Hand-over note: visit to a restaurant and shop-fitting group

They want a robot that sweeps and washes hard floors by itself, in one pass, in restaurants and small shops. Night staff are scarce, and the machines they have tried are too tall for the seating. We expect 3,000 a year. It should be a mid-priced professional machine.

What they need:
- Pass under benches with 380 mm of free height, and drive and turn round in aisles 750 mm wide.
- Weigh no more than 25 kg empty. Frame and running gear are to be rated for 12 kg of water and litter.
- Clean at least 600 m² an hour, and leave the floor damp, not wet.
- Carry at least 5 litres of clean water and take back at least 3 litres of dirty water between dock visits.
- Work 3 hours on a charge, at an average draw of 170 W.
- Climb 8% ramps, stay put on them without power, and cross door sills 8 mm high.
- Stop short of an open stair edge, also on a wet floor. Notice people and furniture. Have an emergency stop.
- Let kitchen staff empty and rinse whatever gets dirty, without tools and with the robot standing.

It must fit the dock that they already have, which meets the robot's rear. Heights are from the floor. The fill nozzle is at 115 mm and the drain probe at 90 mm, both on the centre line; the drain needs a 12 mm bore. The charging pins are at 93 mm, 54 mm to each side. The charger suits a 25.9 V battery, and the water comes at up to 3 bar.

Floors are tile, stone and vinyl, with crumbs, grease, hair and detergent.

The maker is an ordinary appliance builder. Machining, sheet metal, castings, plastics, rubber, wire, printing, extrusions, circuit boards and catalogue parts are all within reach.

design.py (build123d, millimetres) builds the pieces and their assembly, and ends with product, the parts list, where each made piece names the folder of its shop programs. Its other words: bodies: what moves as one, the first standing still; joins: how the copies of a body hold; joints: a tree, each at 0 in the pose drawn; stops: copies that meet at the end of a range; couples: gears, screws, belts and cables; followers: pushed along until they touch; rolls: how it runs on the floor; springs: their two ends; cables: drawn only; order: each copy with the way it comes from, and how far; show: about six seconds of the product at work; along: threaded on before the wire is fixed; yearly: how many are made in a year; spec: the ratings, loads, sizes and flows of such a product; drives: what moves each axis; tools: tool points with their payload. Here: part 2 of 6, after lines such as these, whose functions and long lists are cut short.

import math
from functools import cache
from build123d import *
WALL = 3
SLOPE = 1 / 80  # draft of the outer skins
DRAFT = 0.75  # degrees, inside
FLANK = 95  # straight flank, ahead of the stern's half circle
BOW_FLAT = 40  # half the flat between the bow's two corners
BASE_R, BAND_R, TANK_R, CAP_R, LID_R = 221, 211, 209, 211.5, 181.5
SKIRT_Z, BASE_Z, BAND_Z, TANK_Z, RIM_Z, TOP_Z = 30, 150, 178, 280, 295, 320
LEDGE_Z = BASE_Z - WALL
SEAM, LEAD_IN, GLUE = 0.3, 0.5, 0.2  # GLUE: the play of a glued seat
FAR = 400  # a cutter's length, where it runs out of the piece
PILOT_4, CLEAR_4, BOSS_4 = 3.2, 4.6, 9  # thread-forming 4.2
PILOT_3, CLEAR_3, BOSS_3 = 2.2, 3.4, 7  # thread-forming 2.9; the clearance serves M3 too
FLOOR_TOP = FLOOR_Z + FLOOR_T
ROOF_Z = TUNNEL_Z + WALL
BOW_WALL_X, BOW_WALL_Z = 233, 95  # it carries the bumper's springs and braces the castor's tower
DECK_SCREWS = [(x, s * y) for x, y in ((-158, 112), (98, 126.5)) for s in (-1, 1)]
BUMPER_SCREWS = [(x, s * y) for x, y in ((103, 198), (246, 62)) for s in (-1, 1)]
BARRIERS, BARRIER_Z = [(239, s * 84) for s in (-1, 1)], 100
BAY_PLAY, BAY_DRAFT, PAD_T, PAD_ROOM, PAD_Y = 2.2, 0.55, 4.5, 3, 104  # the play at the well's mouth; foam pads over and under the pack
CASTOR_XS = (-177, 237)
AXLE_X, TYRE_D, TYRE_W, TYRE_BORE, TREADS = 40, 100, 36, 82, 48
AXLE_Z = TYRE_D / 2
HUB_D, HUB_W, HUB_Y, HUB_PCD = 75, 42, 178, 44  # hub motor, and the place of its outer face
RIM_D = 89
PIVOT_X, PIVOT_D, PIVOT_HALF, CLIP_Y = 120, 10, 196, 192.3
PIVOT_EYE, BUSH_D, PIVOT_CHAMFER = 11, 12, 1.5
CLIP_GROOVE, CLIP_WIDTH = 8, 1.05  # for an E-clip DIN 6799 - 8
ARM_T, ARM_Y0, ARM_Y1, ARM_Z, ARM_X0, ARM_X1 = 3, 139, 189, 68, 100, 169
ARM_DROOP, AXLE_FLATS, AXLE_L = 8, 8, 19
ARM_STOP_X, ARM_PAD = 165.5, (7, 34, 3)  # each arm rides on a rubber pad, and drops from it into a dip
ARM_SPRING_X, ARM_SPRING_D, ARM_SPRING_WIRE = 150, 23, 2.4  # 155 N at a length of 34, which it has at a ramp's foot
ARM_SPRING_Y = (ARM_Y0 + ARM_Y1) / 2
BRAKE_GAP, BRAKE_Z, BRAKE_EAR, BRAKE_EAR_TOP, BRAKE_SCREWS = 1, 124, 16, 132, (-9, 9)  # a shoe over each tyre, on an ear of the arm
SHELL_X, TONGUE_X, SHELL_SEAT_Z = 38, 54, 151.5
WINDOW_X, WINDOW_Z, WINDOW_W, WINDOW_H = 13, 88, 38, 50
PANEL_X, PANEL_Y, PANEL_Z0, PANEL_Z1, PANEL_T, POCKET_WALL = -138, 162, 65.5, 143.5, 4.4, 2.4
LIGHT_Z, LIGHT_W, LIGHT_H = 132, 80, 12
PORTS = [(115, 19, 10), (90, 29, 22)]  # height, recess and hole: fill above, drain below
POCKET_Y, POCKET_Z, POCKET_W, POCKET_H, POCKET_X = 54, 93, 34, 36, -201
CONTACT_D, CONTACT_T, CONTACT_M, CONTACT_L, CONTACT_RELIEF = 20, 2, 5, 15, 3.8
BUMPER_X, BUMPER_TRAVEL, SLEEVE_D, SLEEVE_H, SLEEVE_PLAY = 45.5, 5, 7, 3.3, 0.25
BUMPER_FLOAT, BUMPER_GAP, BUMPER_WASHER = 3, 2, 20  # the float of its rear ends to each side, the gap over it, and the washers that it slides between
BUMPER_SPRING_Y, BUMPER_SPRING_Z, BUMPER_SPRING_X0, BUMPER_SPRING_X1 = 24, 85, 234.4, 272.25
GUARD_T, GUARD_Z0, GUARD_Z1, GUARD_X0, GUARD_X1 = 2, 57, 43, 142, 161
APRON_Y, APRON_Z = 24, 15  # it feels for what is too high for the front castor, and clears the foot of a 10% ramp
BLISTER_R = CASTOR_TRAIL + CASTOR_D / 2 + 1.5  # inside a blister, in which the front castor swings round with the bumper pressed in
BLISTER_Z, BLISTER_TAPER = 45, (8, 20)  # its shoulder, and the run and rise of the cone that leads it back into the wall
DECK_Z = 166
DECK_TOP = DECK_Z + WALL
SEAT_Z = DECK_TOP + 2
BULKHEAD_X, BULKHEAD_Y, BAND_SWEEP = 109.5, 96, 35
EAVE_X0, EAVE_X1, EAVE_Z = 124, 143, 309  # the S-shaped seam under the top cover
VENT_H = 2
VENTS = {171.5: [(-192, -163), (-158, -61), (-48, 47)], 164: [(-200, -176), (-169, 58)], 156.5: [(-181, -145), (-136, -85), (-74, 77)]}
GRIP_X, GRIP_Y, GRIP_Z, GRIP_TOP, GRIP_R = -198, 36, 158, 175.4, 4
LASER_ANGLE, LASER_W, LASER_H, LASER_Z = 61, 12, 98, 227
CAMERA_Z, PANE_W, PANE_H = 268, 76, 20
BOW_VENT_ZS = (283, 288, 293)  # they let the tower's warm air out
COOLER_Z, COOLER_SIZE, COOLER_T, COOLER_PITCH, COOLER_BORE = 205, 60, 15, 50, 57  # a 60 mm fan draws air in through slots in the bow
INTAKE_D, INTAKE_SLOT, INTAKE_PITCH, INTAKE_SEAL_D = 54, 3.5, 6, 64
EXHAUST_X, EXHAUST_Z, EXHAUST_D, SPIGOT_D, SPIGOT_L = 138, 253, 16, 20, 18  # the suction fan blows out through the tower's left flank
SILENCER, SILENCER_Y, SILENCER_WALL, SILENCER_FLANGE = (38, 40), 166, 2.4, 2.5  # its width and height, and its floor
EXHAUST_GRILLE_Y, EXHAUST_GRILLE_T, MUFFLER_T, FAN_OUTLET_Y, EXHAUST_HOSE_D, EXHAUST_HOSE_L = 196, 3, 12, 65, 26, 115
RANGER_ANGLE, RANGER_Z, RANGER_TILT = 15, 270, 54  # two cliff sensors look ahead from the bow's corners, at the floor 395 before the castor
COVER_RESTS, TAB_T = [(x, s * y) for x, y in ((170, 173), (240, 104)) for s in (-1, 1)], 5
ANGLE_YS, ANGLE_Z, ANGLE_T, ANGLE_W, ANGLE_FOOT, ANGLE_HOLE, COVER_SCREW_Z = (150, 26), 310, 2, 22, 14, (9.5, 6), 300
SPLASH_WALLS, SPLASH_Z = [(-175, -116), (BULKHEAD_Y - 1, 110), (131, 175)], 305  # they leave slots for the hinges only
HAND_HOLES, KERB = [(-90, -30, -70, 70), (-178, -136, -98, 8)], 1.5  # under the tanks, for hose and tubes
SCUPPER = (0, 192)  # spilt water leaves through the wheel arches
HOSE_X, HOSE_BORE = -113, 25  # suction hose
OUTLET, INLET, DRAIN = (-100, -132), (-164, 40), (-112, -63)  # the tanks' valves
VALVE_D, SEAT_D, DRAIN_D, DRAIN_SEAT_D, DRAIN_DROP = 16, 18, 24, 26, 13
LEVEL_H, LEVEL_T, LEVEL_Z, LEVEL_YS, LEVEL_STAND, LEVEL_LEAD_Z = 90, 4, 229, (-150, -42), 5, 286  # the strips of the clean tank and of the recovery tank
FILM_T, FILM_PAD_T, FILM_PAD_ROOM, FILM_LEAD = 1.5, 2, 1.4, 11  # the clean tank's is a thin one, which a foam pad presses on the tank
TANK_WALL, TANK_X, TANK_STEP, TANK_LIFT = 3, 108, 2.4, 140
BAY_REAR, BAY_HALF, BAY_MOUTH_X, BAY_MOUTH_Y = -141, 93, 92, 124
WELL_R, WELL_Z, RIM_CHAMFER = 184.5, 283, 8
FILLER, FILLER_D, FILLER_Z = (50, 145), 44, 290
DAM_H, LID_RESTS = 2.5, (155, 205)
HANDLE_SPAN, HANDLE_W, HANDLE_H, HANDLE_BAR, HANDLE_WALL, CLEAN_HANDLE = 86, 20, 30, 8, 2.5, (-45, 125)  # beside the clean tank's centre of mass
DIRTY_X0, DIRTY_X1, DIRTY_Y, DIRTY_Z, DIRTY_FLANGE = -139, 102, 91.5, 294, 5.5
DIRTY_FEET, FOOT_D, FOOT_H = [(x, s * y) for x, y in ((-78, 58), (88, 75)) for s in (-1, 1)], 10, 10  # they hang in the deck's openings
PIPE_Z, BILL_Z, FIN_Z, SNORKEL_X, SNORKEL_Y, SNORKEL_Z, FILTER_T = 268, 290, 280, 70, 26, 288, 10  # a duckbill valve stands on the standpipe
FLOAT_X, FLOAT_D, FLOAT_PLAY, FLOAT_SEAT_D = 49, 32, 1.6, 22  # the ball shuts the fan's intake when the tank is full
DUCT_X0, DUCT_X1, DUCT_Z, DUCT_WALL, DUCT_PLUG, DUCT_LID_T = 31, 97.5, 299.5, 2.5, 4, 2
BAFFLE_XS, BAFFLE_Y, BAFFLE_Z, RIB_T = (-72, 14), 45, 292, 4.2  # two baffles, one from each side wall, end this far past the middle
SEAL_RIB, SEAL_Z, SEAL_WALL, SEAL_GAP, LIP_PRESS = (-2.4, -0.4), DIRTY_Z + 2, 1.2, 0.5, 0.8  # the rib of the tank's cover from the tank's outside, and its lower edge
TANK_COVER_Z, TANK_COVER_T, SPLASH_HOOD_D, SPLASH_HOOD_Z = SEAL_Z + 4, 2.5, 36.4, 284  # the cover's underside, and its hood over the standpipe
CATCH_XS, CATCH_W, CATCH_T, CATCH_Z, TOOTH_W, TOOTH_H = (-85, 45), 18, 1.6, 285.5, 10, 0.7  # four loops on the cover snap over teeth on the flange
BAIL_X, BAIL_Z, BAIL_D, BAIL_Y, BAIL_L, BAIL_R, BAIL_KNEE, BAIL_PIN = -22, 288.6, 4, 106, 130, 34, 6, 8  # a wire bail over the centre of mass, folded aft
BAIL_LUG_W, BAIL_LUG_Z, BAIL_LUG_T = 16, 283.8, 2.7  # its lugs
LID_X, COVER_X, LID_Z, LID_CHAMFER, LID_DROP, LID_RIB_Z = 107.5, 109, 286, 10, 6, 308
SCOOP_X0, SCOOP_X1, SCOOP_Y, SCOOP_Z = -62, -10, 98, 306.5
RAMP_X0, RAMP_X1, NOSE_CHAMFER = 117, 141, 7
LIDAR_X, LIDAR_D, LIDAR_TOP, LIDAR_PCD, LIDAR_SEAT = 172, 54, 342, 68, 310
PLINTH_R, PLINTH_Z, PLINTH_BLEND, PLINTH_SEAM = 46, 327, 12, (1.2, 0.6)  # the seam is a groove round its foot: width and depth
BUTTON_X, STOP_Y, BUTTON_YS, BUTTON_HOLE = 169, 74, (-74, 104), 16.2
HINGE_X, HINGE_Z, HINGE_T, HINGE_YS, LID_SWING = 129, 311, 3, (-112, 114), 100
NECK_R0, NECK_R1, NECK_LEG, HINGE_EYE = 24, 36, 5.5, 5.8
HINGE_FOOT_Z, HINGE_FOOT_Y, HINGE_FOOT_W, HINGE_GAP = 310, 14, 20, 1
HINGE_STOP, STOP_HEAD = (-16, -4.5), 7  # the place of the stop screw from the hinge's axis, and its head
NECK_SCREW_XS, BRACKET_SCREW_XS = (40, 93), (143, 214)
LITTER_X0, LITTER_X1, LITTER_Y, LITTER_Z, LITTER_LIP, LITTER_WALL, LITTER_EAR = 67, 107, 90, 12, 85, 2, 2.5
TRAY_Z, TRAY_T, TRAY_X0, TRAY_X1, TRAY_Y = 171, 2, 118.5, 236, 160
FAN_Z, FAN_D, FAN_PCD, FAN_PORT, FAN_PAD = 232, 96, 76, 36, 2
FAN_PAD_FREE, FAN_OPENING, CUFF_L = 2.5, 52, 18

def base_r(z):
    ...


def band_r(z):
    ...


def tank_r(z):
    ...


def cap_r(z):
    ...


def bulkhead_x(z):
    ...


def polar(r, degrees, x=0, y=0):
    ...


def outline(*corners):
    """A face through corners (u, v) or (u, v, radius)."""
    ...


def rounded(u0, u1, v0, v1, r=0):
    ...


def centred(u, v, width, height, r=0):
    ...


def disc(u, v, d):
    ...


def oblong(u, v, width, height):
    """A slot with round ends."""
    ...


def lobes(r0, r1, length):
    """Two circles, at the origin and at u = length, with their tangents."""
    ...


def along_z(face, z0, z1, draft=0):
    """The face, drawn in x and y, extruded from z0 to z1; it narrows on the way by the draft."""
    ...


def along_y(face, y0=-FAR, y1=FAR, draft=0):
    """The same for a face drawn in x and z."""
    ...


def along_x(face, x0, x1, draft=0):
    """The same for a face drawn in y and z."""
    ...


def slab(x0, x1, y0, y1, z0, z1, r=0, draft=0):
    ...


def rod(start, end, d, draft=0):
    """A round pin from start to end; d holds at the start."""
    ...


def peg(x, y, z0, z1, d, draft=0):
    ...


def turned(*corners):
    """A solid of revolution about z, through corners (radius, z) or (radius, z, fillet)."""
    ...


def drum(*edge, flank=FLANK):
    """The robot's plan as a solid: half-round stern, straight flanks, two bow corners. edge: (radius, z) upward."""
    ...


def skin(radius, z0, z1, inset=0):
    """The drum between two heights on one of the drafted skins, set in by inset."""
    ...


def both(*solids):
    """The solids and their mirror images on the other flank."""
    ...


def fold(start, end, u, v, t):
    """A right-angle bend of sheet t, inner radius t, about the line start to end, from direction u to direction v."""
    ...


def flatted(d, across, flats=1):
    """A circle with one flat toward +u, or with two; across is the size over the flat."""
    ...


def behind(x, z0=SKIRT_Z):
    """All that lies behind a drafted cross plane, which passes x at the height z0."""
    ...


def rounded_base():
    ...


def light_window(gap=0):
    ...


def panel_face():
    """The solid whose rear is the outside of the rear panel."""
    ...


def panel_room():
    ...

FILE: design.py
def make_rear_panel():
    with BuildPart() as panel:
        add(panel_face())
        add(panel_room(), mode=Mode.SUBTRACT)
        add(light_window(), mode=Mode.SUBTRACT)
        add([rod((-FAR, 0, z), (0, 0, z), hole + 0.3) for z, _, hole in PORTS], mode=Mode.SUBTRACT)
        add([rod((-FAR, s * POCKET_Y, POCKET_Z), (0, s * POCKET_Y, POCKET_Z), CONTACT_M + 0.3) for s in (-1, 1)], mode=Mode.SUBTRACT)
    return panel.part


def make_light_bar():
    with BuildPart() as bar:
        add(skin(base_r, LIGHT_Z - 20, LIGHT_Z + 20) & light_window(0.2))
        add(skin(base_r, LIGHT_Z - 21, LIGHT_Z + 21, PANEL_T), mode=Mode.SUBTRACT)
    return bar.part


def make_flank_window():
    with BuildPart() as window:
        with BuildSketch():
            RectangleRounded(WINDOW_W - 0.2, WINDOW_H - 0.2, 5.9)
        extrude(amount=WALL)
    return window.part


def make_charge_contact():
    r, root = CONTACT_M / 2, CONTACT_RELIEF / 2
    with BuildPart() as contact:
        add(turned((0, -CONTACT_L), (root, -CONTACT_L), (r, r - root - CONTACT_L), (r, -2), (root, -2), (root, 0), (CONTACT_D / 2, 0), (CONTACT_D / 2, CONTACT_T), (0, CONTACT_T)))
    return contact.part


def blister(grow, z0):
    """The room for the front castor's swing, about the place of its axis in the pressed bumper; grow gives the outsides."""
    foot, shoulder = (BLISTER_R + grow - (z - SKIRT_Z) * SLOPE for z in (z0, BLISTER_Z))
    run, top = BLISTER_TAPER[0], BLISTER_Z + BLISTER_TAPER[1]
    return Pos(CASTOR_XS[1] + BUMPER_TRAVEL, 0) * Rot(0, 0, 180) * turned((0, z0), (foot, z0), (shoulder, BLISTER_Z), (shoulder - run, top), (0, top))


@cache
def bumper_room():
    return skin(base_r, 10, LEDGE_Z, WALL) + blister(0, 10)


def under_bumper():
    """What lies under the bumper's lower edge, which dips into an apron before the castor."""
    half = [(APRON_Y, APRON_Z, 5), (APRON_Y + 12, SKIRT_Z, 3), (FAR, SKIRT_Z, 0), (FAR, -FAR, 0)]
    return along_x(outline(*half, *[(-y, z, r) for y, z, r in half[::-1]]), -FAR, FAR)


def bumper_side(top):
    """The bumper seen from the flank: its rear edge leans, and its upper corner is round."""
    return along_y(outline((BUMPER_X - SKIRT_Z * SLOPE, 0), (FAR, 0), (FAR, top), (BUMPER_X + (top - SKIRT_Z) * SLOPE, top, 8)))


def make_bumper():
    with BuildPart() as bumper:
        add([rounded_base() & bumper_side(BASE_Z + 0.4), blister(WALL, APRON_Z)])
        add([bumper_room(), under_bumper()], mode=Mode.SUBTRACT)
        add(drum((BAND_R - 5, LEDGE_Z - 1), (BAND_R - 5, BASE_Z + 1)), mode=Mode.SUBTRACT)
        # lugs, flags for the light barriers and spring seats
        # The two front lugs have slots. The holes of the rear two flare at 45 degrees, so that a push on a corner turns the bumper and moves it back.
        end = BUMPER_TRAVEL - 2 * SLEEVE_PLAY
        for x, y in BUMPER_SCREWS:
            add(slab(x - 9, x + 20, y - 11, y + 11, LEDGE_Z, BASE_Z, 5) if x > BOW_WALL_X else
                slab(x - 9, x + 14, *sorted((y - math.copysign(11, y), y + math.copysign(14, y))), LEDGE_Z, BASE_Z, 4))
            with BuildSketch(Plane.XY.offset(LEDGE_Z)):
                if x > BOW_WALL_X:
                    add(oblong(x + BUMPER_TRAVEL / 2, y, BUMPER_TRAVEL + SLEEVE_D + 0.1, SLEEVE_D + 2 * SLEEVE_PLAY))
                else:
                    with Locations((x + SLEEVE_PLAY, y)):
                        add(outline((0, 0), (BUMPER_FLOAT, -BUMPER_FLOAT), (end, -BUMPER_FLOAT), (end, BUMPER_FLOAT), (BUMPER_FLOAT, BUMPER_FLOAT)))
                    offset(amount=SLEEVE_D / 2 + SLEEVE_PLAY)
            extrude(amount=WALL, mode=Mode.SUBTRACT)
        for x, y in BARRIERS:
            add(slab(x + 15, x + 28, y - 1.4, y + 1.4, BASE_Z - 1, BARRIER_Z - 1, 0, 0.6))
        for y in (BUMPER_SPRING_Y - 4.4, BUMPER_SPRING_Y + 4.4):
            add(both(slab(BUMPER_SPRING_X1 - 5, BUMPER_SPRING_X1 + 1.2, y - 1.35, y + 1.35, BASE_Z - 1, BUMPER_SPRING_Z - 6, 0, 0.55)))
    return bumper.part


def make_bumper_guard():
    side = outline((BUMPER_X + 0.4, SKIRT_Z), (FAR, SKIRT_Z), (FAR, GUARD_Z1), (GUARD_X1, GUARD_Z1, 4), (GUARD_X0, GUARD_Z0, 4), (BUMPER_X + 0.8, GUARD_Z0))
    with BuildPart() as guard:
        add((skin(base_r, 20, 70, -GUARD_T) + blister(WALL + GUARD_T, 20)) & along_y(side))
        add([skin(base_r, 15, 75), blister(WALL, 15)], mode=Mode.SUBTRACT)
    return guard.part


# ================================================================ Deck with its band and bow tower
def under_eave(rise=0):
    """What lies under the S-shaped seam between tower and top cover."""
    return along_y(outline((-FAR, 0), (FAR, 0), (FAR, EAVE_Z + rise), (EAVE_X1 - rise, EAVE_Z + rise, 16 + rise), (EAVE_X0 - rise, TANK_Z + rise, 8 - rise), (-FAR, TANK_Z + rise)))


def aft_of_bulkhead(shift, z0, sweep=0):
    return along_y(outline((-FAR, z0), (bulkhead_x(z0) + shift, z0, sweep), (bulkhead_x(FAR) + shift, FAR), (-FAR, FAR)))


def grip_block(grow, z0, z1, draft):
    """The block that holds the finger recess under the tank's stern."""
    return slab(-FAR, GRIP_X + grow, -GRIP_Y - grow, GRIP_Y + grow, z0, z1, 6 + grow, draft)


def grip_recess():
    mouth = along_x(rounded(-GRIP_Y, GRIP_Y, GRIP_Z, GRIP_TOP, GRIP_R), -BAND_R - 1, GRIP_X + 1, 2)
    return mouth & grip_block(0, GRIP_Z - 1, BAND_Z, 0)


@cache
def deck_room():
    """The room under the deck and inside the tower."""
    with BuildPart() as room:
        add(skin(band_r, BASE_Z - 10, EAVE_Z, WALL))
        add(aft_of_bulkhead(WALL, DECK_Z), mode=Mode.SUBTRACT)
        add(grip_block(WALL, DECK_Z + 1, GRIP_Z - WALL, 1), mode=Mode.SUBTRACT)
    return room.part


def vent_slots():
    """The three rows of slots in the left flank's band, as far in as the wall goes."""
    inside = skin(band_r, BASE_Z, BAND_Z, WALL + 1.5)
    return [along_y(rounded(x0, x1, z - VENT_H / 2, z + VENT_H / 2, 0.9), FAR, 0) - inside for z, row in VENTS.items() for x0, x1 in row]


def at_corner(side, angle=LASER_ANGLE):
    """The frame on a bow corner's axis whose x points through its line laser, or through what stands at another angle."""
    return Pos(FLANK, side * BOW_FLAT) * Rot(0, 0, side * angle)


def laser_slots():
    x, y = polar(band_r(LASER_Z) - BOW_FLAT, LASER_ANGLE, FLANK, BOW_FLAT)
    return [along_y(centred(x, LASER_Z, LASER_W, LASER_H, 5), s * FAR, s * (y - 10)) for s in (-1, 1)]


def bow_x(z):
    """The outside of the tower's flat bow."""
    return FLANK - BOW_FLAT + band_r(z)


def bow_openings():
    """The camera's window, the vents over it, the intake under it, the cover's two screw holes and the windows of the two forward cliff sensors."""
    shapes = [centred(0, CAMERA_Z, PANE_W, PANE_H, 6), *[centred(0, z, PANE_W, VENT_H, 0.9) for z in BOW_VENT_ZS]]
    rows = [(k + 0.5) * INTAKE_PITCH for k in range(-4, 4)]
    shapes += [oblong(0, COOLER_Z + z, round(2 * math.sqrt((INTAKE_D / 2) ** 2 - z ** 2)) - 2, INTAKE_SLOT) for z in rows]
    shapes += [disc(s * ANGLE_YS[1], COVER_SCREW_Z, CLEAR_3 + 0.4) for s in (-1, 1)]
    x, y = polar(band_r(RANGER_Z) - BOW_FLAT, RANGER_ANGLE, FLANK, BOW_FLAT)
    return [along_x(shape, FAR, FLANK + BAND_R - BOW_FLAT - 7) for shape in shapes] + both(along_x(centred(y - 0.5, RANGER_Z, 12, 16, 4), FAR, x - 7))


def silencer_shaft(inset, floor):
    """The silencer's outside, set in by inset; it narrows from beyond the skin to its floor."""
    return along_y(centred(EXHAUST_X, EXHAUST_Z, *(size - 2 * inset for size in SILENCER), 6 - inset), BAND_R + 3, floor, 1)


def exhaust_window():
    return silencer_shaft(-GLUE, EXHAUST_GRILLE_Y - 6) + along_y(centred(EXHAUST_X, EXHAUST_Z, *(size + 2 * GLUE for size in SILENCER), 6 + GLUE), BAND_R + 3, FAR)


def bulkhead_holes():
    """For the fan's cuff, the leads of the two level strips and the cover's two rear screws."""
    holes = [(0, FAN_Z, FAN_OPENING), (LEVEL_YS[0], LEVEL_Z + FILM_LEAD, 4), (LEVEL_YS[1], LEVEL_LEAD_Z, 4), *[(s * ANGLE_YS[0], COVER_SCREW_Z, CLEAR_3 + 0.4) for s in (-1, 1)]]
    return [rod((-FAR, y, z), (bulkhead_x(z) + WALL + 2, y, z), d) for y, z, d in holes]


def over_bumper():
    """What lies under the band's lower edge, which rises over the bumper."""
    seam, gap = BASE_Z + SEAM, BASE_Z + BUMPER_GAP
    return along_y(outline((-FAR, -FAR), (FAR, -FAR), (FAR, gap), (SHELL_X + 2, gap), (SHELL_X, seam), (-FAR, seam)))


def make_deck():
    with BuildPart() as seat:  # where the tanks stand
        add(drum((band_r(DECK_TOP) - WALL, DECK_TOP), (band_r(DECK_TOP) - WALL + 0.5, BAND_Z + BAND_SWEEP + 3)) & aft_of_bulkhead(0, DECK_TOP))
        add(grip_block(2.6, DECK_TOP - 1, BAND_Z + 1, 1), mode=Mode.SUBTRACT)
        add(aft_of_bulkhead(0, BAND_Z, BAND_SWEEP))
    with BuildPart() as deck:
        add(skin(band_r, BASE_Z + SEAM, TOP_Z) & under_eave())
        add(over_bumper(), mode=Mode.SUBTRACT)
        add(slab(BULKHEAD_X - 5, BULKHEAD_X + 12, -BULKHEAD_Y, BULKHEAD_Y, TANK_Z - 1, EAVE_Z, 0, 1))  # splash walls
        add([slab(BULKHEAD_X - 5, BULKHEAD_X + 12, *span, TANK_Z - 1, SPLASH_Z, 0, 1) for span in SPLASH_WALLS])
        add(seat.part, mode=Mode.SUBTRACT)
        add(deck_room(), mode=Mode.SUBTRACT)
        # ribs that carry the tanks, feet on the tunnel's roof, bosses, tabs and the hose spigot
        add(both(*[slab(x0, BULKHEAD_X + 1, y - 1, y + 1, DECK_TOP - 1, SEAT_Z) for x0, y in ((-149, 46), (-165, 80), (-150, 112), (-90, 172))]))
        add(both(slab(*HAND_HOLES[0][:2], 73.5, 76.5, DECK_Z + 1, ROOF_Z, 0, DRAFT)))
        # kerbed hand holes, the litter tray's hatch, scuppers, and two ribs that hold a level strip on the recovery tank
        add([slab(x0 - 2, x1 + 2, y0 - 2, y1 + 2, DECK_TOP - 1, DECK_TOP + KERB, 10) for x0, x1, y0, y1 in HAND_HOLES])
        add(slab(LITTER_X0 - 4, BULKHEAD_X + 1, -LITTER_Y - LITTER_EAR - 4, LITTER_Y + LITTER_EAR + 4, DECK_TOP - 1, DECK_TOP + KERB))
        ribs = [slab(BULKHEAD_X - 12, BULKHEAD_X + 2.9, y - RIB_T / 2, y + RIB_T / 2, DECK_TOP - 1, LEVEL_Z + LEVEL_H / 2, 0, 0.55) for y in (LEVEL_YS[1] - 6, LEVEL_YS[1] + 6)]
        add([rib - aft_of_bulkhead(-LEVEL_STAND, DECK_Z) for rib in ribs])
        add([slab(*hole, DECK_Z, SEAT_Z, 8) for hole in HAND_HOLES] + [along_z(litter_plan(2, LITTER_EAR), DECK_Z, SEAT_Z), *both(peg(*SCUPPER, DECK_Z, DECK_TOP, 6))], mode=Mode.SUBTRACT)
        add([peg(x, y, DECK_Z + 1, BASE_Z, BOSS_4 + 1, DRAFT) for x, y in DECK_SCREWS])
        add([peg(x, y, BASE_Z, DECK_Z, PILOT_4) for x, y in DECK_SCREWS], mode=Mode.SUBTRACT)
        for x, y in COVER_RESTS:
            tab = Pos(x, y) * Rot(0, 0, math.degrees(math.atan2(y - math.copysign(BOW_FLAT, y), x - FLANK))) * along_z(lobes(6, 10, 24), EAVE_Z - TAB_T, EAVE_Z, DRAFT)
            add(tab & skin(band_r, TANK_Z, TOP_Z, 1))
        add([slab(BULKHEAD_X - 5, BULKHEAD_X + 9, y - 2, y + HINGE_T + 2, TANK_Z + 1, HINGE_Z - NECK_R1, 0, 2) for y in HINGE_YS], mode=Mode.SUBTRACT)
        add(peg(HOSE_X, 0, DECK_Z + 1, BASE_Z, HOSE_BORE + 0.4, DRAFT))
        add(peg(HOSE_X, 0, BASE_Z, DECK_TOP + 1, HOSE_BORE - 4, DRAFT), mode=Mode.SUBTRACT)
        add([peg(*p, DECK_Z, DECK_TOP, d + GLUE) for p, d in ((OUTLET, SEAT_D), (INLET, SEAT_D), (DRAIN, DRAIN_SEAT_D))], mode=Mode.SUBTRACT)
        add([*both(*vent_slots()), *laser_slots(), exhaust_window(), *bow_openings(), *bulkhead_holes(), grip_recess()], mode=Mode.SUBTRACT)
    return deck.part


def make_camera_pane():
    with BuildPart() as pane:
        with BuildSketch():
            RectangleRounded(PANE_W - 0.2, PANE_H - 0.2, 5.9)
        extrude(amount=WALL)
    return pane.part


def silencer_skin(proud):
    return skin(band_r, EXHAUST_Z - 60, EXHAUST_Z + 60, -proud)

def silencer_room():
    floor = SILENCER_Y + SILENCER_WALL
    return [silencer_shaft(SILENCER_WALL, floor), rod((EXHAUST_X, floor, EXHAUST_Z), (EXHAUST_X, SILENCER_Y - SPIGOT_L, EXHAUST_Z), EXHAUST_D + 0.4, 0.55)]


def make_silencer():
    """A cup that is glued into the flank by its flange; its floor slopes outward, so that what condenses in it runs out."""
    flange = along_y(centred(EXHAUST_X, EXHAUST_Z, *(size + 2 * SILENCER_FLANGE for size in SILENCER), 6 + SILENCER_FLANGE), BAND_R + 3, SILENCER_Y, 1)
    with BuildPart() as cup:
        add([flange - silencer_skin(0), silencer_shaft(0, SILENCER_Y)])
        add(silencer_skin(2), mode=Mode.INTERSECT)
        add(rod((EXHAUST_X, SILENCER_Y, EXHAUST_Z), (EXHAUST_X, SILENCER_Y - SPIGOT_L, EXHAUST_Z), SPIGOT_D + 0.3, 0.55))
        add(silencer_room(), mode=Mode.SUBTRACT)
    return cup.part


def silencer_plug(y, tight):
    """What fills the silencer at y, with an interference a side."""
    inset = SILENCER_WALL + (BAND_R + 3 - y) * math.tan(math.radians(1)) - tight
    return centred(0, 0, *(round(size - 2 * inset, 1) for size in SILENCER), round(6 - inset, 1))


def make_exhaust_grille():
    """It is pulled out by its bars, to rinse the foam behind it."""
    with BuildPart() as grille:
        add(along_z(silencer_plug(EXHAUST_GRILLE_Y, 0.2), 0, EXHAUST_GRILLE_T, 1))
        add([along_z(centred(0, 6.2 * k, 27, 4.4, 1.5), EXHAUST_GRILLE_T, 0, 1) for k in range(-2, 3)], mode=Mode.SUBTRACT)
    return grille.part


def make_muffler():
    with BuildPart() as pad:
        with BuildSketch():
            add(silencer_plug(EXHAUST_GRILLE_Y, 0.4))
        extrude(amount=MUFFLER_T)
    return pad.part


def make_intake_seal():
    return tube(INTAKE_SEAL_D, INTAKE_D, PAD_T)


def make_film_pad():
    with BuildPart() as pad:
        with BuildSketch():
            RectangleRounded(20, LEVEL_H, 1)
            with Locations((0, FILM_LEAD)):
                Circle(2, mode=Mode.SUBTRACT)
        extrude(amount=FILM_PAD_T)
    return pad.part


# ================================================================ Tanks
def tank_bay(grow, z0, z1, draft=DRAFT):
    """The bay in the U-shaped clean tank; it widens at its mouth for the lid's hinges."""
    half = [(BAY_REAR - grow, BAY_HALF + grow, 20 + grow), (BAY_MOUTH_X - grow, BAY_HALF + grow, 9 - grow), (BAY_MOUTH_X - grow, BAY_MOUTH_Y + grow, 3 + grow), (FAR, BAY_MOUTH_Y + grow, 0)]
    return along_z(outline(*half, *[(x, -y, r) for x, y, r in half[::-1]]), z0, z1, draft)


def clean_tank_body(inset, top):
    def side(z0, sweep):
        front = lambda z: TANK_X - inset - (TANK_Z - z) * SLOPE
        return along_y(outline((-FAR, z0), (front(z0), z0, sweep), (front(FAR), FAR), (-FAR, FAR)))

    with BuildPart() as body:
        add(skin(tank_r, SEAT_Z + inset, BAND_Z + BAND_SWEEP + 10, TANK_STEP + inset) & side(SEAT_Z - 5, 0))
        add(grip_block(3.5 + inset, SEAT_Z - 1, BAND_Z + SEAM + inset, 2), mode=Mode.SUBTRACT)
        add(skin(tank_r, BAND_Z - 5, top, inset) & side(BAND_Z + SEAM + inset, BAND_SWEEP - inset))
        add(tank_bay(1.5 + inset, SEAT_Z - 1, top + 1), mode=Mode.SUBTRACT)
    return body.part


@cache
def clean_tank_room():
    return clean_tank_body(TANK_WALL, TANK_Z + 5)


def valve_hole(place, d=VALVE_D):
    return peg(*place, SEAT_Z, SEAT_Z + TANK_WALL, d + 0.3)


def make_clean_tank():  # 6.3 litres to the brim; the dock fills it to 5.8
    with BuildPart() as tank:
        add(clean_tank_body(0, TANK_Z))
        add(clean_tank_room(), mode=Mode.SUBTRACT)
        add([valve_hole(OUTLET), valve_hole(INLET)], mode=Mode.SUBTRACT)
    return tank.part


def rim_drum(inset, z0):
    """The chamfered ring round the lid."""
    knee = RIM_Z - RIM_CHAMFER - 0.4 * inset
    return drum((cap_r(z0) - inset, z0), (cap_r(knee) - inset, knee), (cap_r(knee) - RIM_CHAMFER - 0.4 * inset, RIM_Z - inset))


@cache
def rim_room():
    with BuildPart() as room:
        add(rim_drum(WALL, TANK_Z - 5) & behind(TANK_X - WALL, TANK_Z))
        add(drum((WELL_R + WALL - 0.3, TANK_Z - 6), (WELL_R + WALL + 0.3, RIM_Z)), mode=Mode.SUBTRACT)
    return room.part


def make_tank_rim():
    with BuildPart() as rim:
        add(rim_drum(0, TANK_Z) & behind(TANK_X, TANK_Z))
        add(drum((WELL_R, WELL_Z), (WELL_R + 0.4, RIM_Z + 1)), mode=Mode.SUBTRACT)
        add(both(slab(TANK_X - 2.6, TANK_X - 0.05, BAY_MOUTH_Y - 1, WELL_R + 1, WELL_Z - 1, WELL_Z + DAM_H, 0, 1)))  # a dam turns spilt water away from the tower
        add([Rot(0, 0, turn) * slab(LID_R - 6, WELL_R + 1, -1.3, 1.3, WELL_Z - 1, LID_Z, 0, 1) for turn in LID_RESTS])  # the shut lid lies on these
        add([rim_room(), tank_bay(0, TANK_Z - 1, RIM_Z, 0)], mode=Mode.SUBTRACT)
        add(peg(*FILLER, WELL_Z - 1, FILLER_Z, FILLER_D + 5, 1))
        add(peg(*FILLER, FILLER_Z, TANK_Z, FILLER_D, 0.6), mode=Mode.SUBTRACT)
    return rim.part


def make_filler_cap():
    r = FILLER_D / 2
    with BuildPart() as cap:
        add(turned((0, -8), (r - 1, -8), (r + 0.35, -6), (r + 0.35, 0), (r + 4, 0), (r + 4, 2.5), (r - 2.4, 2.5), (r - 3, -5.5), (0, -5.5)))
        add(slab(-12, 12, -1.5, 1.5, -6, 2.5, 0, 1))  # finger bar
        add(peg(0, 10, -8, 0, 1.5), mode=Mode.SUBTRACT)  # vent
    return cap.part


def handle_room():
    """The hollow of the handle's channel, and the room for the fingers under it."""
    x, y = (HANDLE_SPAN - HANDLE_WALL) / 2, HANDLE_W / 2 - HANDLE_WALL
    grip = x - HANDLE_BAR + HANDLE_WALL
    arch = outline((-grip - 0.4, -1), (grip + 0.4, -1), (grip, HANDLE_H - HANDLE_BAR, 6), (-grip, HANDLE_H - HANDLE_BAR, 6))
    return [slab(-x, x, -y, y, 0, HANDLE_H - HANDLE_WALL, 1.5, 1), along_y(arch, -HANDLE_W, HANDLE_W)]


def make_tank_handle():
    x = (HANDLE_SPAN + HANDLE_WALL) / 2
    with BuildPart() as handle:
        add(slab(-x, x, -HANDLE_W / 2, HANDLE_W / 2, 0, HANDLE_H, 4, 1))
        fillet(handle.faces().sort_by(Axis.Z)[-1].edges(), 2)
        add(handle_room(), mode=Mode.SUBTRACT)
    return handle.part


def dirty_plan(grow):
    half = [(DIRTY_X0 - grow, DIRTY_Y + grow, 19 + grow), (DIRTY_X1 + grow, DIRTY_Y + grow, 8 + grow)]
    return outline(*half, *[(x, -y, r) for x, y, r in half[::-1]])


@cache
def dirty_tank_room():
    return along_z(dirty_plan(-TANK_WALL), DIRTY_Z, SEAT_Z + TANK_WALL, DRAFT)


def standpipe_bore():
    return peg(HOSE_X, 0, SEAT_Z - 1, PIPE_Z, HOSE_BORE, DRAFT)


def air_port():
    return rod((FAR, 0, FAN_Z), (DIRTY_X1 - 6, 0, FAN_Z), FAN_PORT)


def bail_holes():
    return [rod((BAIL_X, s * FAR, BAIL_Z), (BAIL_X, s * (DIRTY_Y + 2), BAIL_Z), BAIL_D + 0.4) for s in (-1, 1)]


def make_recovery_tank():  # 3.7 litres to the level at which the fan stops and the float shuts
    with BuildPart() as snorkel:  # takes the air from above the water to the port
        add(slab(SNORKEL_X - 3.2, DIRTY_X1 - 1.6, -SNORKEL_Y - 3.2, SNORKEL_Y + 3.2, SEAT_Z + 1, SNORKEL_Z, 0, 0.55) & along_z(dirty_plan(-1), DIRTY_Z, SEAT_Z, DRAFT))
        add(slab(SNORKEL_X, DIRTY_X1 + 9, -SNORKEL_Y, SNORKEL_Y, SNORKEL_Z, SEAT_Z, 0, 0.55), mode=Mode.SUBTRACT)
    with BuildPart() as tank:
        add(along_z(dirty_plan(0), DIRTY_Z, SEAT_Z, DRAFT))
        add(along_z(dirty_plan(DIRTY_FLANGE), DIRTY_Z - WALL, DIRTY_Z))
        # teeth for the cover's catches, lugs for the bail, and feet that are longer than the drain valve's nose
        edge = DIRTY_Y + DIRTY_FLANGE
        add(both(*[slab(x - TOOTH_W / 2, x + TOOTH_W / 2, edge - 1, edge + SEAM + TOOTH_H, DIRTY_Z - WALL, DIRTY_Z) for x in CATCH_XS]))
        add(both(slab(BAIL_X - BAIL_LUG_W / 2, BAIL_X + BAIL_LUG_W / 2, edge - 0.5, edge + BAIL_LUG_T, DIRTY_Z, BAIL_LUG_Z, 0, 1)))
        add([peg(*p, SEAT_Z + 1, SEAT_Z - FOOT_H, FOOT_D, 1) for p in DIRTY_FEET])
        add([*bail_holes(), *[peg(*p, SEAT_Z - FOOT_H, SEAT_Z, FOOT_D - 4.6, 1) for p in DIRTY_FEET]], mode=Mode.SUBTRACT)
        add(dirty_tank_room(), mode=Mode.SUBTRACT)
        add(snorkel.part)
        add(peg(HOSE_X, 0, SEAT_Z + 1, PIPE_Z, HOSE_BORE + 5, DRAFT))
        # baffles and a web hold the walls against the fan's suction, still the water and carry the cover
        t, cage = RIB_T / 2, FLOAT_D / 2 + FLOAT_PLAY
        ribs = [(x - t, x + t, *sorted((s * FAR, -s * BAFFLE_Y)), BAFFLE_Z) for x, s in zip(BAFFLE_XS, (-1, 1))]
        ribs += [(-FAR, HOSE_X, -t, t, PIPE_Z - 11)]
        # three fins guide the float, and two ribs carry the filter
        ribs += [(BAFFLE_XS[1], FLOAT_X - cage, -t, t, FIN_Z)]
        ribs += [(FLOAT_X - 8, SNORKEL_X - 1, y - t, y + t, FIN_Z) for y in (-cage - t, cage + t)]
        ribs += [(SNORKEL_X - 1.2, SNORKEL_X + 16, y - t, y + t, SNORKEL_Z - DUCT_PLUG - FILTER_T) for y in (-SNORKEL_Y / 2, SNORKEL_Y / 2)]
        add([slab(*plan, SEAT_Z + 1, top, 0, 0.55) & along_z(dirty_plan(-1), DIRTY_Z, SEAT_Z, DRAFT) for *plan, top in ribs])
        add([standpipe_bore(), air_port(), valve_hole(DRAIN, DRAIN_D)], mode=Mode.SUBTRACT)
    return tank.part


def round_the_tank(*corners):
    """A ring round the recovery tank's mouth, through corners (offset from the tank's outside, z)."""
    path = Pos(0, 0, DIRTY_Z) * dirty_plan(0).outer_wire()
    section = Plane((DIRTY_X1, 0, 0), x_dir=(1, 0, 0), z_dir=(0, -1, 0)) * outline(*corners)
    return Solid.sweep(section, path, is_frenet=False)


def make_tank_seal():
    """A channel that grips the cover's rib, with a thin lip that the catches bend and the suction presses on the tank's flange."""
    (inner, outer), wall, sole, tip = SEAL_RIB, SEAL_WALL, DIRTY_Z + SEAL_GAP, DIRTY_Z - LIP_PRESS
    inner, outer, top = inner + 0.15, outer - 0.15, SEAL_Z + 4
    with BuildPart() as seal:
        add(round_the_tank((inner - wall, sole), (outer + wall, sole), (outer + wall, top - 3.4), (DIRTY_FLANGE - 1.5, tip), (DIRTY_FLANGE - 0.3, tip), (outer + wall, top - 1.6),
                           (outer + wall, top), (outer, top), (outer, SEAL_Z), (inner, SEAL_Z), (inner, top), (inner - wall, top)))
    return seal.part


def catch_windows(side):
    y = DIRTY_Y + DIRTY_FLANGE
    return [along_y(rounded(x - TOOTH_W / 2 - SEAM, x + TOOTH_W / 2 + SEAM, DIRTY_Z - WALL, DIRTY_Z + 1), side * FAR, side * y) for x in CATCH_XS]


def make_tank_cover():
    """It shuts the recovery tank, also while that is carried."""
    under, top, y = TANK_COVER_Z, TANK_COVER_Z + TANK_COVER_T, DIRTY_Y + DIRTY_FLANGE + SEAM
    loop = outline((y - 1, top), (y + CATCH_T + 0.1, top), (y + CATCH_T - 0.1, CATCH_Z), (y + TOOTH_H + 0.2, CATCH_Z), (y, CATCH_Z + 2.5), (y - 0.15, under), (y - 1, under))
    with BuildPart() as hood:  # it turns the incoming water forward
        add(peg(HOSE_X, 0, under, SPLASH_HOOD_Z, SPLASH_HOOD_D + 4.4, 0.6) & slab(-FAR, HOSE_X + 6, -FAR, FAR, under, 0, 0, 1))
        add(peg(HOSE_X, 0, SPLASH_HOOD_Z, under, SPLASH_HOOD_D, 0.6), mode=Mode.SUBTRACT)
    with BuildPart() as cover:
        add(along_z(dirty_plan(SEAL_RIB[1] + 0.07), under, SEAL_Z, 1))
        add(along_z(dirty_plan(SEAL_RIB[0]), SEAL_Z, under, 1), mode=Mode.SUBTRACT)
        add([along_z(dirty_plan(DIRTY_FLANGE), under, top), hood.part])
        add([slab(x - 1, x + 1, 5 - DIRTY_Y, DIRTY_Y - 5, under, BAFFLE_Z, 0, 1) for x in BAFFLE_XS])  # these stand on the baffles, against the suction
        add(both(*[along_x(loop, -FAR, FAR) & slab(x - CATCH_W / 2, x + CATCH_W / 2, 0, FAR, top, CATCH_Z, 0, 1) for x in CATCH_XS]))
        add(catch_windows(-1) + catch_windows(1), mode=Mode.SUBTRACT)
    return cover.part


def make_bail():
    """About its hinge's axis; its ends are sprung into the lugs."""
    tip = BAIL_Y - BAIL_KNEE - BAIL_PIN
    with BuildPart() as bail:
        with BuildLine() as path:
            FilletPolyline((0, tip), (0, BAIL_Y), (-BAIL_L, BAIL_Y), (-BAIL_L, -BAIL_Y), (0, -BAIL_Y), (0, -tip), radius=[BAIL_KNEE, BAIL_R, BAIL_R, BAIL_KNEE])
        with BuildSketch(Plane((0, tip, 0), z_dir=(0, 1, 0))):
            Circle(BAIL_D / 2)
        sweep(path=path.line)
    return bail.part


def duct_plan(inset):
    return rounded(DUCT_X0 + inset, DUCT_X1 - inset, inset - SNORKEL_Y - DUCT_WALL, SNORKEL_Y + DUCT_WALL - inset, 5 - inset)


def snorkel_plan(inset):
    return rounded(SNORKEL_X + inset, DIRTY_X1 - TANK_WALL - inset, inset - SNORKEL_Y, SNORKEL_Y - inset, 0.6)


def float_seat_room():
    floor = SNORKEL_Z + DUCT_WALL
    return [along_z(duct_plan(DUCT_WALL), DUCT_Z, floor, 1), along_z(duct_plan(1.3), DUCT_Z, DUCT_Z - DUCT_LID_T, 1), along_z(snorkel_plan(4.5), floor, SNORKEL_Z - DUCT_PLUG, 1)]


def make_float_seat():
    """It is plugged into the snorkel's mouth, and takes all the fan's air through a hole over the float."""
    with BuildPart() as duct:
        add(along_z(duct_plan(0), DUCT_Z, SNORKEL_Z, 0.55))
        add(along_z(snorkel_plan(-0.2), SNORKEL_Z + DUCT_WALL, SNORKEL_Z - DUCT_PLUG, 0.55))
        add([*float_seat_room(), peg(FLOAT_X, 0, SNORKEL_Z, SNORKEL_Z + DUCT_WALL, FLOAT_SEAT_D)], mode=Mode.SUBTRACT)
    return duct.part


def make_float_cover():
    with BuildPart() as cover:
        with BuildSketch():
            add(duct_plan(1.1))
        extrude(amount=DUCT_LID_T)
    return cover.part


def make_inlet_seal():
    with BuildPart() as seal:
        with BuildSketch():
            Circle(HOSE_BORE / 2 + 8)
            Circle(HOSE_BORE / 2, mode=Mode.SUBTRACT)
        extrude(amount=3)
    return seal.part


def make_air_filter():
    with BuildPart() as pad:
        with BuildSketch():
            RectangleRounded(DIRTY_X1 - TANK_WALL - SNORKEL_X + 1.6, 2 * SNORKEL_Y + 1.6, 1)
        extrude(amount=FILTER_T)
    return pad.part


CUFF_SEAT = round(bulkhead_x(FAN_Z - FAN_OPENING / 2) - TRAY_X0 + CUFF_L, 1)


def make_fan_cuff():
    """It lies on the bulkhead with its shoulder; one thin lip leans on the recovery tank, the other on the tray's wall."""
    r, lip, bore = FAN_OPENING / 2, FAN_PORT / 2 + 5, FAN_PORT / 2 + 2.5
    with BuildPart() as cuff:
        add(turned((lip, -0.8), (lip + 1, -0.4), (lip - 0.4, CUFF_SEAT - 3), (r + 2.5, CUFF_SEAT - 3), (r + 2.5, CUFF_SEAT), (r + 0.4, CUFF_SEAT), (r + 0.3, CUFF_SEAT + 3.5),
                   (lip - 0.4, CUFF_SEAT + 3.5), (lip + 0.6, CUFF_L + 0.6), (lip - 0.4, CUFF_L + 1), (bore, CUFF_SEAT + 2), (bore, CUFF_SEAT - 1.5)))
    return cuff.part


# ================================================================ Lid, top cover and hinges
def lid_drum(inset, z0, top):
    """The raised middle of lid and cover, whose chamfer runs on up to top."""
    knee = TOP_Z - LID_CHAMFER - 0.4 * inset
    r = LID_R - inset - (knee - LID_Z) * SLOPE
    return drum((LID_R - inset - (z0 - LID_Z) * SLOPE, z0), (r, knee), (r - (top - knee), top))


def lid_body(inset, z0, x1):
    top = TOP_Z - inset
    crown = outline((-LID_R - 4, z0 - 5), (x1, z0 - 5), (x1, top), (-110, top, 1000), (-LID_R - 4, top - LID_DROP))
    scoop = outline((SCOOP_X0 - 6 - inset, top + 1.5), (SCOOP_X1 - 3, SCOOP_Z - inset, 3), (SCOOP_X1 + inset, SCOOP_Z - inset, 1), (SCOOP_X1 + inset + 0.8, top + 1.5))
    with BuildPart() as body:
        add(lid_drum(inset, z0, TOP_Z + 2) & along_y(crown))
        add(along_y(scoop) & slab(-90, 20, -SCOOP_Y - inset, SCOOP_Y + inset, TOP_Z + 2, SCOOP_Z - 5, 0, 3), mode=Mode.SUBTRACT)
    return body.part


@cache
def lid_room():
    return lid_body(WALL, LID_Z - 5, FAR)


def hinge_screws(xs, side):
    """The screws of a gooseneck (side -1) or of a bracket (side 1), for both hinges."""
    return [(x, y + (HINGE_GAP + HINGE_T + HINGE_FOOT_Y if side > 0 else HINGE_T - HINGE_FOOT_Y)) for y in HINGE_YS for x in xs]


def make_lid():
    with BuildPart() as ribs:  # a rib that stiffens it, and the goosenecks' bosses
        add(along_z(dirty_plan(0), TOP_Z, LID_RIB_Z, 1))
        add(along_z(dirty_plan(-2), LID_RIB_Z - 1, TOP_Z, 1), mode=Mode.SUBTRACT)
        add([peg(x, y, TOP_Z, HINGE_FOOT_Z, BOSS_3 + 0.3, 1) for x, y in hinge_screws(NECK_SCREW_XS, -1)])
    with BuildPart() as lid:
        add(lid_body(0, LID_Z, FAR) & behind(LID_X, TOP_Z - 10))
        add(lid_room(), mode=Mode.SUBTRACT)
        add(ribs.part & lid_body(1.5, LID_Z, FAR))
        add([peg(x, y, HINGE_FOOT_Z, TOP_Z - 2, PILOT_3) for x, y in hinge_screws(NECK_SCREW_XS, -1)], mode=Mode.SUBTRACT)
    return lid.part


def plinth_plan(grow):
    """The lidar's plinth at its foot: a hexagon with blended corners."""
    return outline(*[(*polar(PLINTH_R + grow * 2 / math.sqrt(3), 60 * k, LIDAR_X), PLINTH_BLEND + grow) for k in range(6)])


def cover_body(inset):
    top, shift = TOP_Z - inset, 0.45 * inset
    knee = TOP_Z - NOSE_CHAMFER - 0.4 * inset
    nose = drum((cap_r(TANK_Z - 5) - inset, TANK_Z - 5), (cap_r(knee) - inset, knee), (cap_r(knee) - inset - (TOP_Z + 2 - knee), TOP_Z + 2))
    ramp = outline((90, TANK_Z - 6), (FAR, TANK_Z - 6), (FAR, top), (RAMP_X1 + shift, top, 10 - inset), (RAMP_X0 + shift, RIM_Z - inset, 6 + inset), (90, RIM_Z - inset))
    # the rim's chamfer runs up the ramp
    ramp_foot, ramp_head = (Vector(x + shift, BOW_FLAT + math.sqrt((cap_r(z) - inset - BOW_FLAT) ** 2 - (x - FLANK) ** 2), z - inset) for x, z in ((RAMP_X0, RIM_Z), (RAMP_X1, TOP_Z)))
    way = (ramp_head - ramp_foot).normalized()
    outward = (way.cross(Vector(0, 1, 0)).normalized() + Vector(0, 0, 1).cross(way).normalized()).normalized()
    bevel = Plane(ramp_foot - outward * (5.2 - 0.4 * inset), x_dir=way, z_dir=outward) * slab(-60, 90, -40, 40, 0, 40)
    level = along_x(outline((cap_r(RIM_Z) - inset + 2, RIM_Z - RIM_CHAMFER - 2 - 0.4 * inset), (FAR, RIM_Z), (FAR, TOP_Z + 5),
                            (cap_r(RIM_Z) - RIM_CHAMFER - 0.4 * inset - 30, RIM_Z - inset + 30)), 80, RAMP_X1)
    with BuildPart() as body:
        add(nose & along_y(ramp))
        add(both(bevel & level), mode=Mode.SUBTRACT)
        add(lid_drum(inset, TANK_Z, top) & slab(90, RAMP_X1 + 15, -FAR, FAR, 0, FAR))
        add(along_z(plinth_plan(-0.4 * inset), top - 1, PLINTH_Z - inset, 42))
    return body.part


@cache
def cover_room():
    with BuildPart() as room:
        add(cover_body(WALL))
        add(under_eave(SEAM))
    return room.part


def lidar_screws():
    return [polar(LIDAR_PCD / 2, 120 * k, LIDAR_X) for k in range(3)]


def cover_angles():
    """The frame of each angle: on its upright's outer face, with x along its foot."""
    rear, bow = bulkhead_x(SPLASH_Z) + WALL, bow_x(EAVE_Z) - WALL
    return [Pos(x, s * y, ANGLE_Z) * Rot(0, 0, turn) for x, y, turn in zip((rear, bow), ANGLE_YS, (0, 180)) for s in (-1, 1)]


def angle_screws():
    return [tuple((angle * Pos(ANGLE_HOLE[0], s * ANGLE_HOLE[1])).position)[:2] for angle in cover_angles() for s in (-1, 1)]


def make_cover_angle():
    t, w, drop = ANGLE_T, ANGLE_W / 2, COVER_SCREW_Z - ANGLE_Z
    with BuildPart() as angle:
        add(along_z(outline((2 * t, -w), (ANGLE_FOOT, -w, 2), (ANGLE_FOOT, w, 2), (2 * t, w)), -t, 0))
        add(fold((2 * t, -w, -2 * t), (2 * t, w, -2 * t), (-1, 0, 0), (0, 0, 1), t))
        add(along_x(outline((-w, -2 * t), (w, -2 * t), (w, drop - 5, 4), (-w, drop - 5, 4)), 0, t))
        add([rod((0, 0, drop), (t, 0, drop), 3), *[peg(ANGLE_HOLE[0], s * ANGLE_HOLE[1], -t, 0, CLEAR_3) for s in (-1, 1)]], mode=Mode.SUBTRACT)
    return angle.part


def make_top_cover():
    bosses = [(x, y, EAVE_Z, TOP_Z) for x, y in COVER_RESTS] + [(x, y, HINGE_FOOT_Z, TOP_Z) for x, y in hinge_screws(BRACKET_SCREW_XS, 1)]
    bosses += [(x, y, LIDAR_SEAT, PLINTH_Z) for x, y in lidar_screws()] + [(x, y, ANGLE_Z, TOP_Z) for x, y in angle_screws()]
    with BuildPart() as cover:
        add(cover_body(0))
        add(along_y(outline((0, 0), (COVER_X - 0.5, 0), (COVER_X - 0.5, TANK_Z - 6), (COVER_X, TOP_Z + 2), (0, TOP_Z + 2))), mode=Mode.SUBTRACT)
        add(cover_room(), mode=Mode.SUBTRACT)
        add([peg(x, y, top - 1.5, low, BOSS_3 + 0.3, 1) for x, y, low, top in bosses])
        add([peg(x, y, low, top - 2, PILOT_3 + 0.1, 0.55) for x, y, low, top in bosses], mode=Mode.SUBTRACT)
        add(along_z(plinth_plan(PLINTH_SEAM[0] - 0.7) - plinth_plan(-0.7), TOP_Z - PLINTH_SEAM[1], TOP_Z), mode=Mode.SUBTRACT)
        add(peg(LIDAR_X, 0, TOP_Z, PLINTH_Z, LIDAR_D + 1.5), mode=Mode.SUBTRACT)
        add([peg(BUTTON_X, y, TOP_Z - WALL, TOP_Z, BUTTON_HOLE) for y in (STOP_Y, *BUTTON_YS)], mode=Mode.SUBTRACT)
    return cover.part


def make_gooseneck():
    """About the hinge's axis; its leg meets the stop screw's head when the lid is open."""
    t, foot = HINGE_T, HINGE_FOOT_Z - HINGE_Z
    leg = LID_SWING + math.degrees(math.atan2(*HINGE_STOP[::-1]) + math.asin((NECK_LEG + STOP_HEAD / 2) / math.hypot(*HINGE_STOP)))
    x0, x1, tip = NECK_SCREW_XS[0] - HINGE_X - 6, NECK_SCREW_XS[1] - HINGE_X + 6, t - HINGE_FOOT_W
    with BuildSketch() as side:
        Circle(NECK_R1)
        Circle(NECK_R0, mode=Mode.SUBTRACT)
        add(outline((0, foot - 2 * t), (-60, foot - 2 * t), (-60, -60), (0, -60), polar(60, leg), polar(15, leg)), mode=Mode.INTERSECT)
        with Locations(Location((0, 0), leg)):
            Rectangle(NECK_R1 - 0.5, 2 * NECK_LEG, align=(Align.MIN, Align.CENTER))
        Circle(HINGE_EYE)
        add(outline((x0, foot - 2 * t), (x0, foot - 16, 3), (-NECK_R0 - 1, foot - 16), (-NECK_R0 - 1, foot - 2 * t)))
        Circle(2.65, mode=Mode.SUBTRACT)
    with BuildPart() as neck:
        add(along_y(side.face(), 0, t))
        add(fold((x0, -t, foot - 2 * t), (x1, -t, foot - 2 * t), (0, 1, 0), (0, 0, 1), t))
        add(along_z(outline((x0, -t), (x0, tip, 3), (x1, tip, 3), (x1, -t)), foot - t, foot))
        add([peg(x - HINGE_X, t - HINGE_FOOT_Y, foot - t, foot, CLEAR_3) for x in NECK_SCREW_XS], mode=Mode.SUBTRACT)
    return neck.part


def make_hinge_bracket():
    t, foot, tail = HINGE_T, HINGE_FOOT_Z - HINGE_Z, HINGE_STOP[0] - 5.3
    x0, x1 = BRACKET_SCREW_XS[0] - HINGE_X - 5, BRACKET_SCREW_XS[1] - HINGE_X + 5
    side = outline((x1, foot - 2 * t), (x1, foot - 17, 3), (tail, foot - 17, 6), (tail, HINGE_EYE, 4), (HINGE_EYE, HINGE_EYE, 4), (HINGE_EYE, foot - 2 * t, 1.5))
    with BuildPart() as bracket:
        add(along_y(side, 0, t))
        add(fold((x0, 2 * t, foot - 2 * t), (x1, 2 * t, foot - 2 * t), (0, -1, 0), (0, 0, 1), t))
        add(along_z(outline((x0, 2 * t), (x1, 2 * t), (x1, HINGE_FOOT_W, 3), (x0, HINGE_FOOT_W, 3)), foot - t, foot))
        add([peg(x - HINGE_X, HINGE_FOOT_Y, foot - t, foot, CLEAR_3) for x in BRACKET_SCREW_XS], mode=Mode.SUBTRACT)
        add([rod((x, 0, z), (x, t, z), 4.2) for x, z in ((0, 0), HINGE_STOP)], mode=Mode.SUBTRACT)
    return bracket.part


# ================================================================ Drive wheels
def make_wheel_arm_left():
    t, knee = ARM_T, ARM_Z - ARM_T
    low = AXLE_Z - PIVOT_EYE
    with BuildPart() as arm:
        add(slab(ARM_X0, ARM_X1, ARM_Y0 + 2 * t, ARM_Y1 - 2 * t, ARM_Z, ARM_Z + t))
        add(fold((ARM_X0, ARM_Y0 + 2 * t, knee), (ARM_X1, ARM_Y0 + 2 * t, knee), (0, -1, 0), (0, 0, 1), t))
        add(fold((ARM_X0, ARM_Y1 - 2 * t, knee), (ARM_X1, ARM_Y1 - 2 * t, knee), (0, 1, 0), (0, 0, 1), t))
        add(along_y(outline((ARM_X0, knee), (ARM_X0, low, 6), (ARM_X1, low + 2, 6), (ARM_X1, knee)), ARM_Y0, ARM_Y0 + t))
        ear = [(AXLE_X + BRAKE_EAR + 8, knee, 8), (AXLE_X + BRAKE_EAR, BRAKE_EAR_TOP, 5), (AXLE_X - BRAKE_EAR, BRAKE_EAR_TOP, 5)]
        add(along_y(outline((AXLE_X - BRAKE_EAR, low, 6), (ARM_X1, low + 2, 6), (ARM_X1, knee), *ear), ARM_Y1 - t, ARM_Y1))
        add([along_y(oblong(AXLE_X + x, BRAKE_Z, 4.5, 7.5), ARM_Y1 - t, ARM_Y1) for x in BRAKE_SCREWS], mode=Mode.SUBTRACT)  # to set the brake's gap
        add(rod((PIVOT_X, ARM_Y0, AXLE_Z), (PIVOT_X, ARM_Y1, AXLE_Z), BUSH_D), mode=Mode.SUBTRACT)
        drop_out = [Pos(AXLE_X, AXLE_Z) * flatted(10.3, AXLE_FLATS + 0.3, 2), rounded(AXLE_X - AXLE_FLATS / 2 - 0.15, AXLE_X + AXLE_FLATS / 2 + 0.15, 0, AXLE_Z)]
        add([along_y(shape, ARM_Y1 - t, ARM_Y1) for shape in drop_out], mode=Mode.SUBTRACT)  # the wheel comes out downward
        with BuildSketch(Plane.XY.offset(ARM_Z)):
            with Locations((ARM_SPRING_X, ARM_SPRING_Y)):
                SlotOverall(17, 11)
        extrude(amount=t, mode=Mode.SUBTRACT)
    return arm.part


def make_wheel_arm_right():
    with BuildPart() as arm:
        add(make_wheel_arm_left())
        mirror(about=Plane.XZ, mode=Mode.REPLACE)
    return arm.part


def make_arm_pad():
    with BuildPart() as pad:
        with BuildSketch():
            RectangleRounded(*ARM_PAD[:2], 1)
        extrude(amount=ARM_PAD[2])
    return pad.part


def make_wheel_rim():
    """About the axle; z points outward from the hub motor's face."""
    r, bore = TYRE_BORE / 2, HUB_D / 2 + 0.1
    with BuildPart() as rim:
        add(turned((9, 0), (bore, 0), (bore + 0.4, -TYRE_W), (r - 0.4, -TYRE_W), (r, 0), (RIM_D / 2, 0), (RIM_D / 2 - 0.2, WALL, 1.2),
                   (r - 4, WALL), (r - 5, WALL - 0.8), (r - 7, WALL - 0.8), (r - 8, WALL), (9, WALL)))
        with PolarLocations(HUB_PCD / 2, 4):
            Cylinder(4.5 / 2, 4 * WALL, mode=Mode.SUBTRACT)
    return rim.part


def make_tyre():
    r, bore = TYRE_D / 2, TYRE_BORE / 2 + 0.05
    with BuildPart() as tyre:
        add(turned((bore, 0), (bore - 0.4, -TYRE_W), (r - 1.5, -TYRE_W), (r, 1.5 - TYRE_W), (r, -1.5), (r - 1.5, 0)))
        with BuildSketch():
            with PolarLocations(r, TREADS, 180 / TREADS):
                Rectangle(5, 2.6)
        extrude(amount=-TYRE_W, mode=Mode.SUBTRACT)
    return tyre.part


def make_pivot_shaft():
    r, root = PIVOT_D / 2, CLIP_GROOVE / 2  # h9 bar, in bushes that are sold with E10 bores
    half = [(0, PIVOT_HALF), (r - PIVOT_CHAMFER, PIVOT_HALF), (r, PIVOT_HALF - PIVOT_CHAMFER), (r, CLIP_Y + CLIP_WIDTH), (root, CLIP_Y + CLIP_WIDTH), (root, CLIP_Y), (r, CLIP_Y)]
    with BuildPart() as shaft:
        add(turned(*half, *[(x, -z) for x, z in half[::-1]]))
    return shaft.part


def coil(outer, wire, length):
    with BuildPart() as spring:
        with BuildSketch():
            Circle(outer / 2)
            Circle(outer / 2 - wire, mode=Mode.SUBTRACT)
        extrude(amount=length)
    return spring.part


def make_wheel_spring():
    return coil(ARM_SPRING_D, ARM_SPRING_WIRE, ARM_Z - FLOOR_TOP)
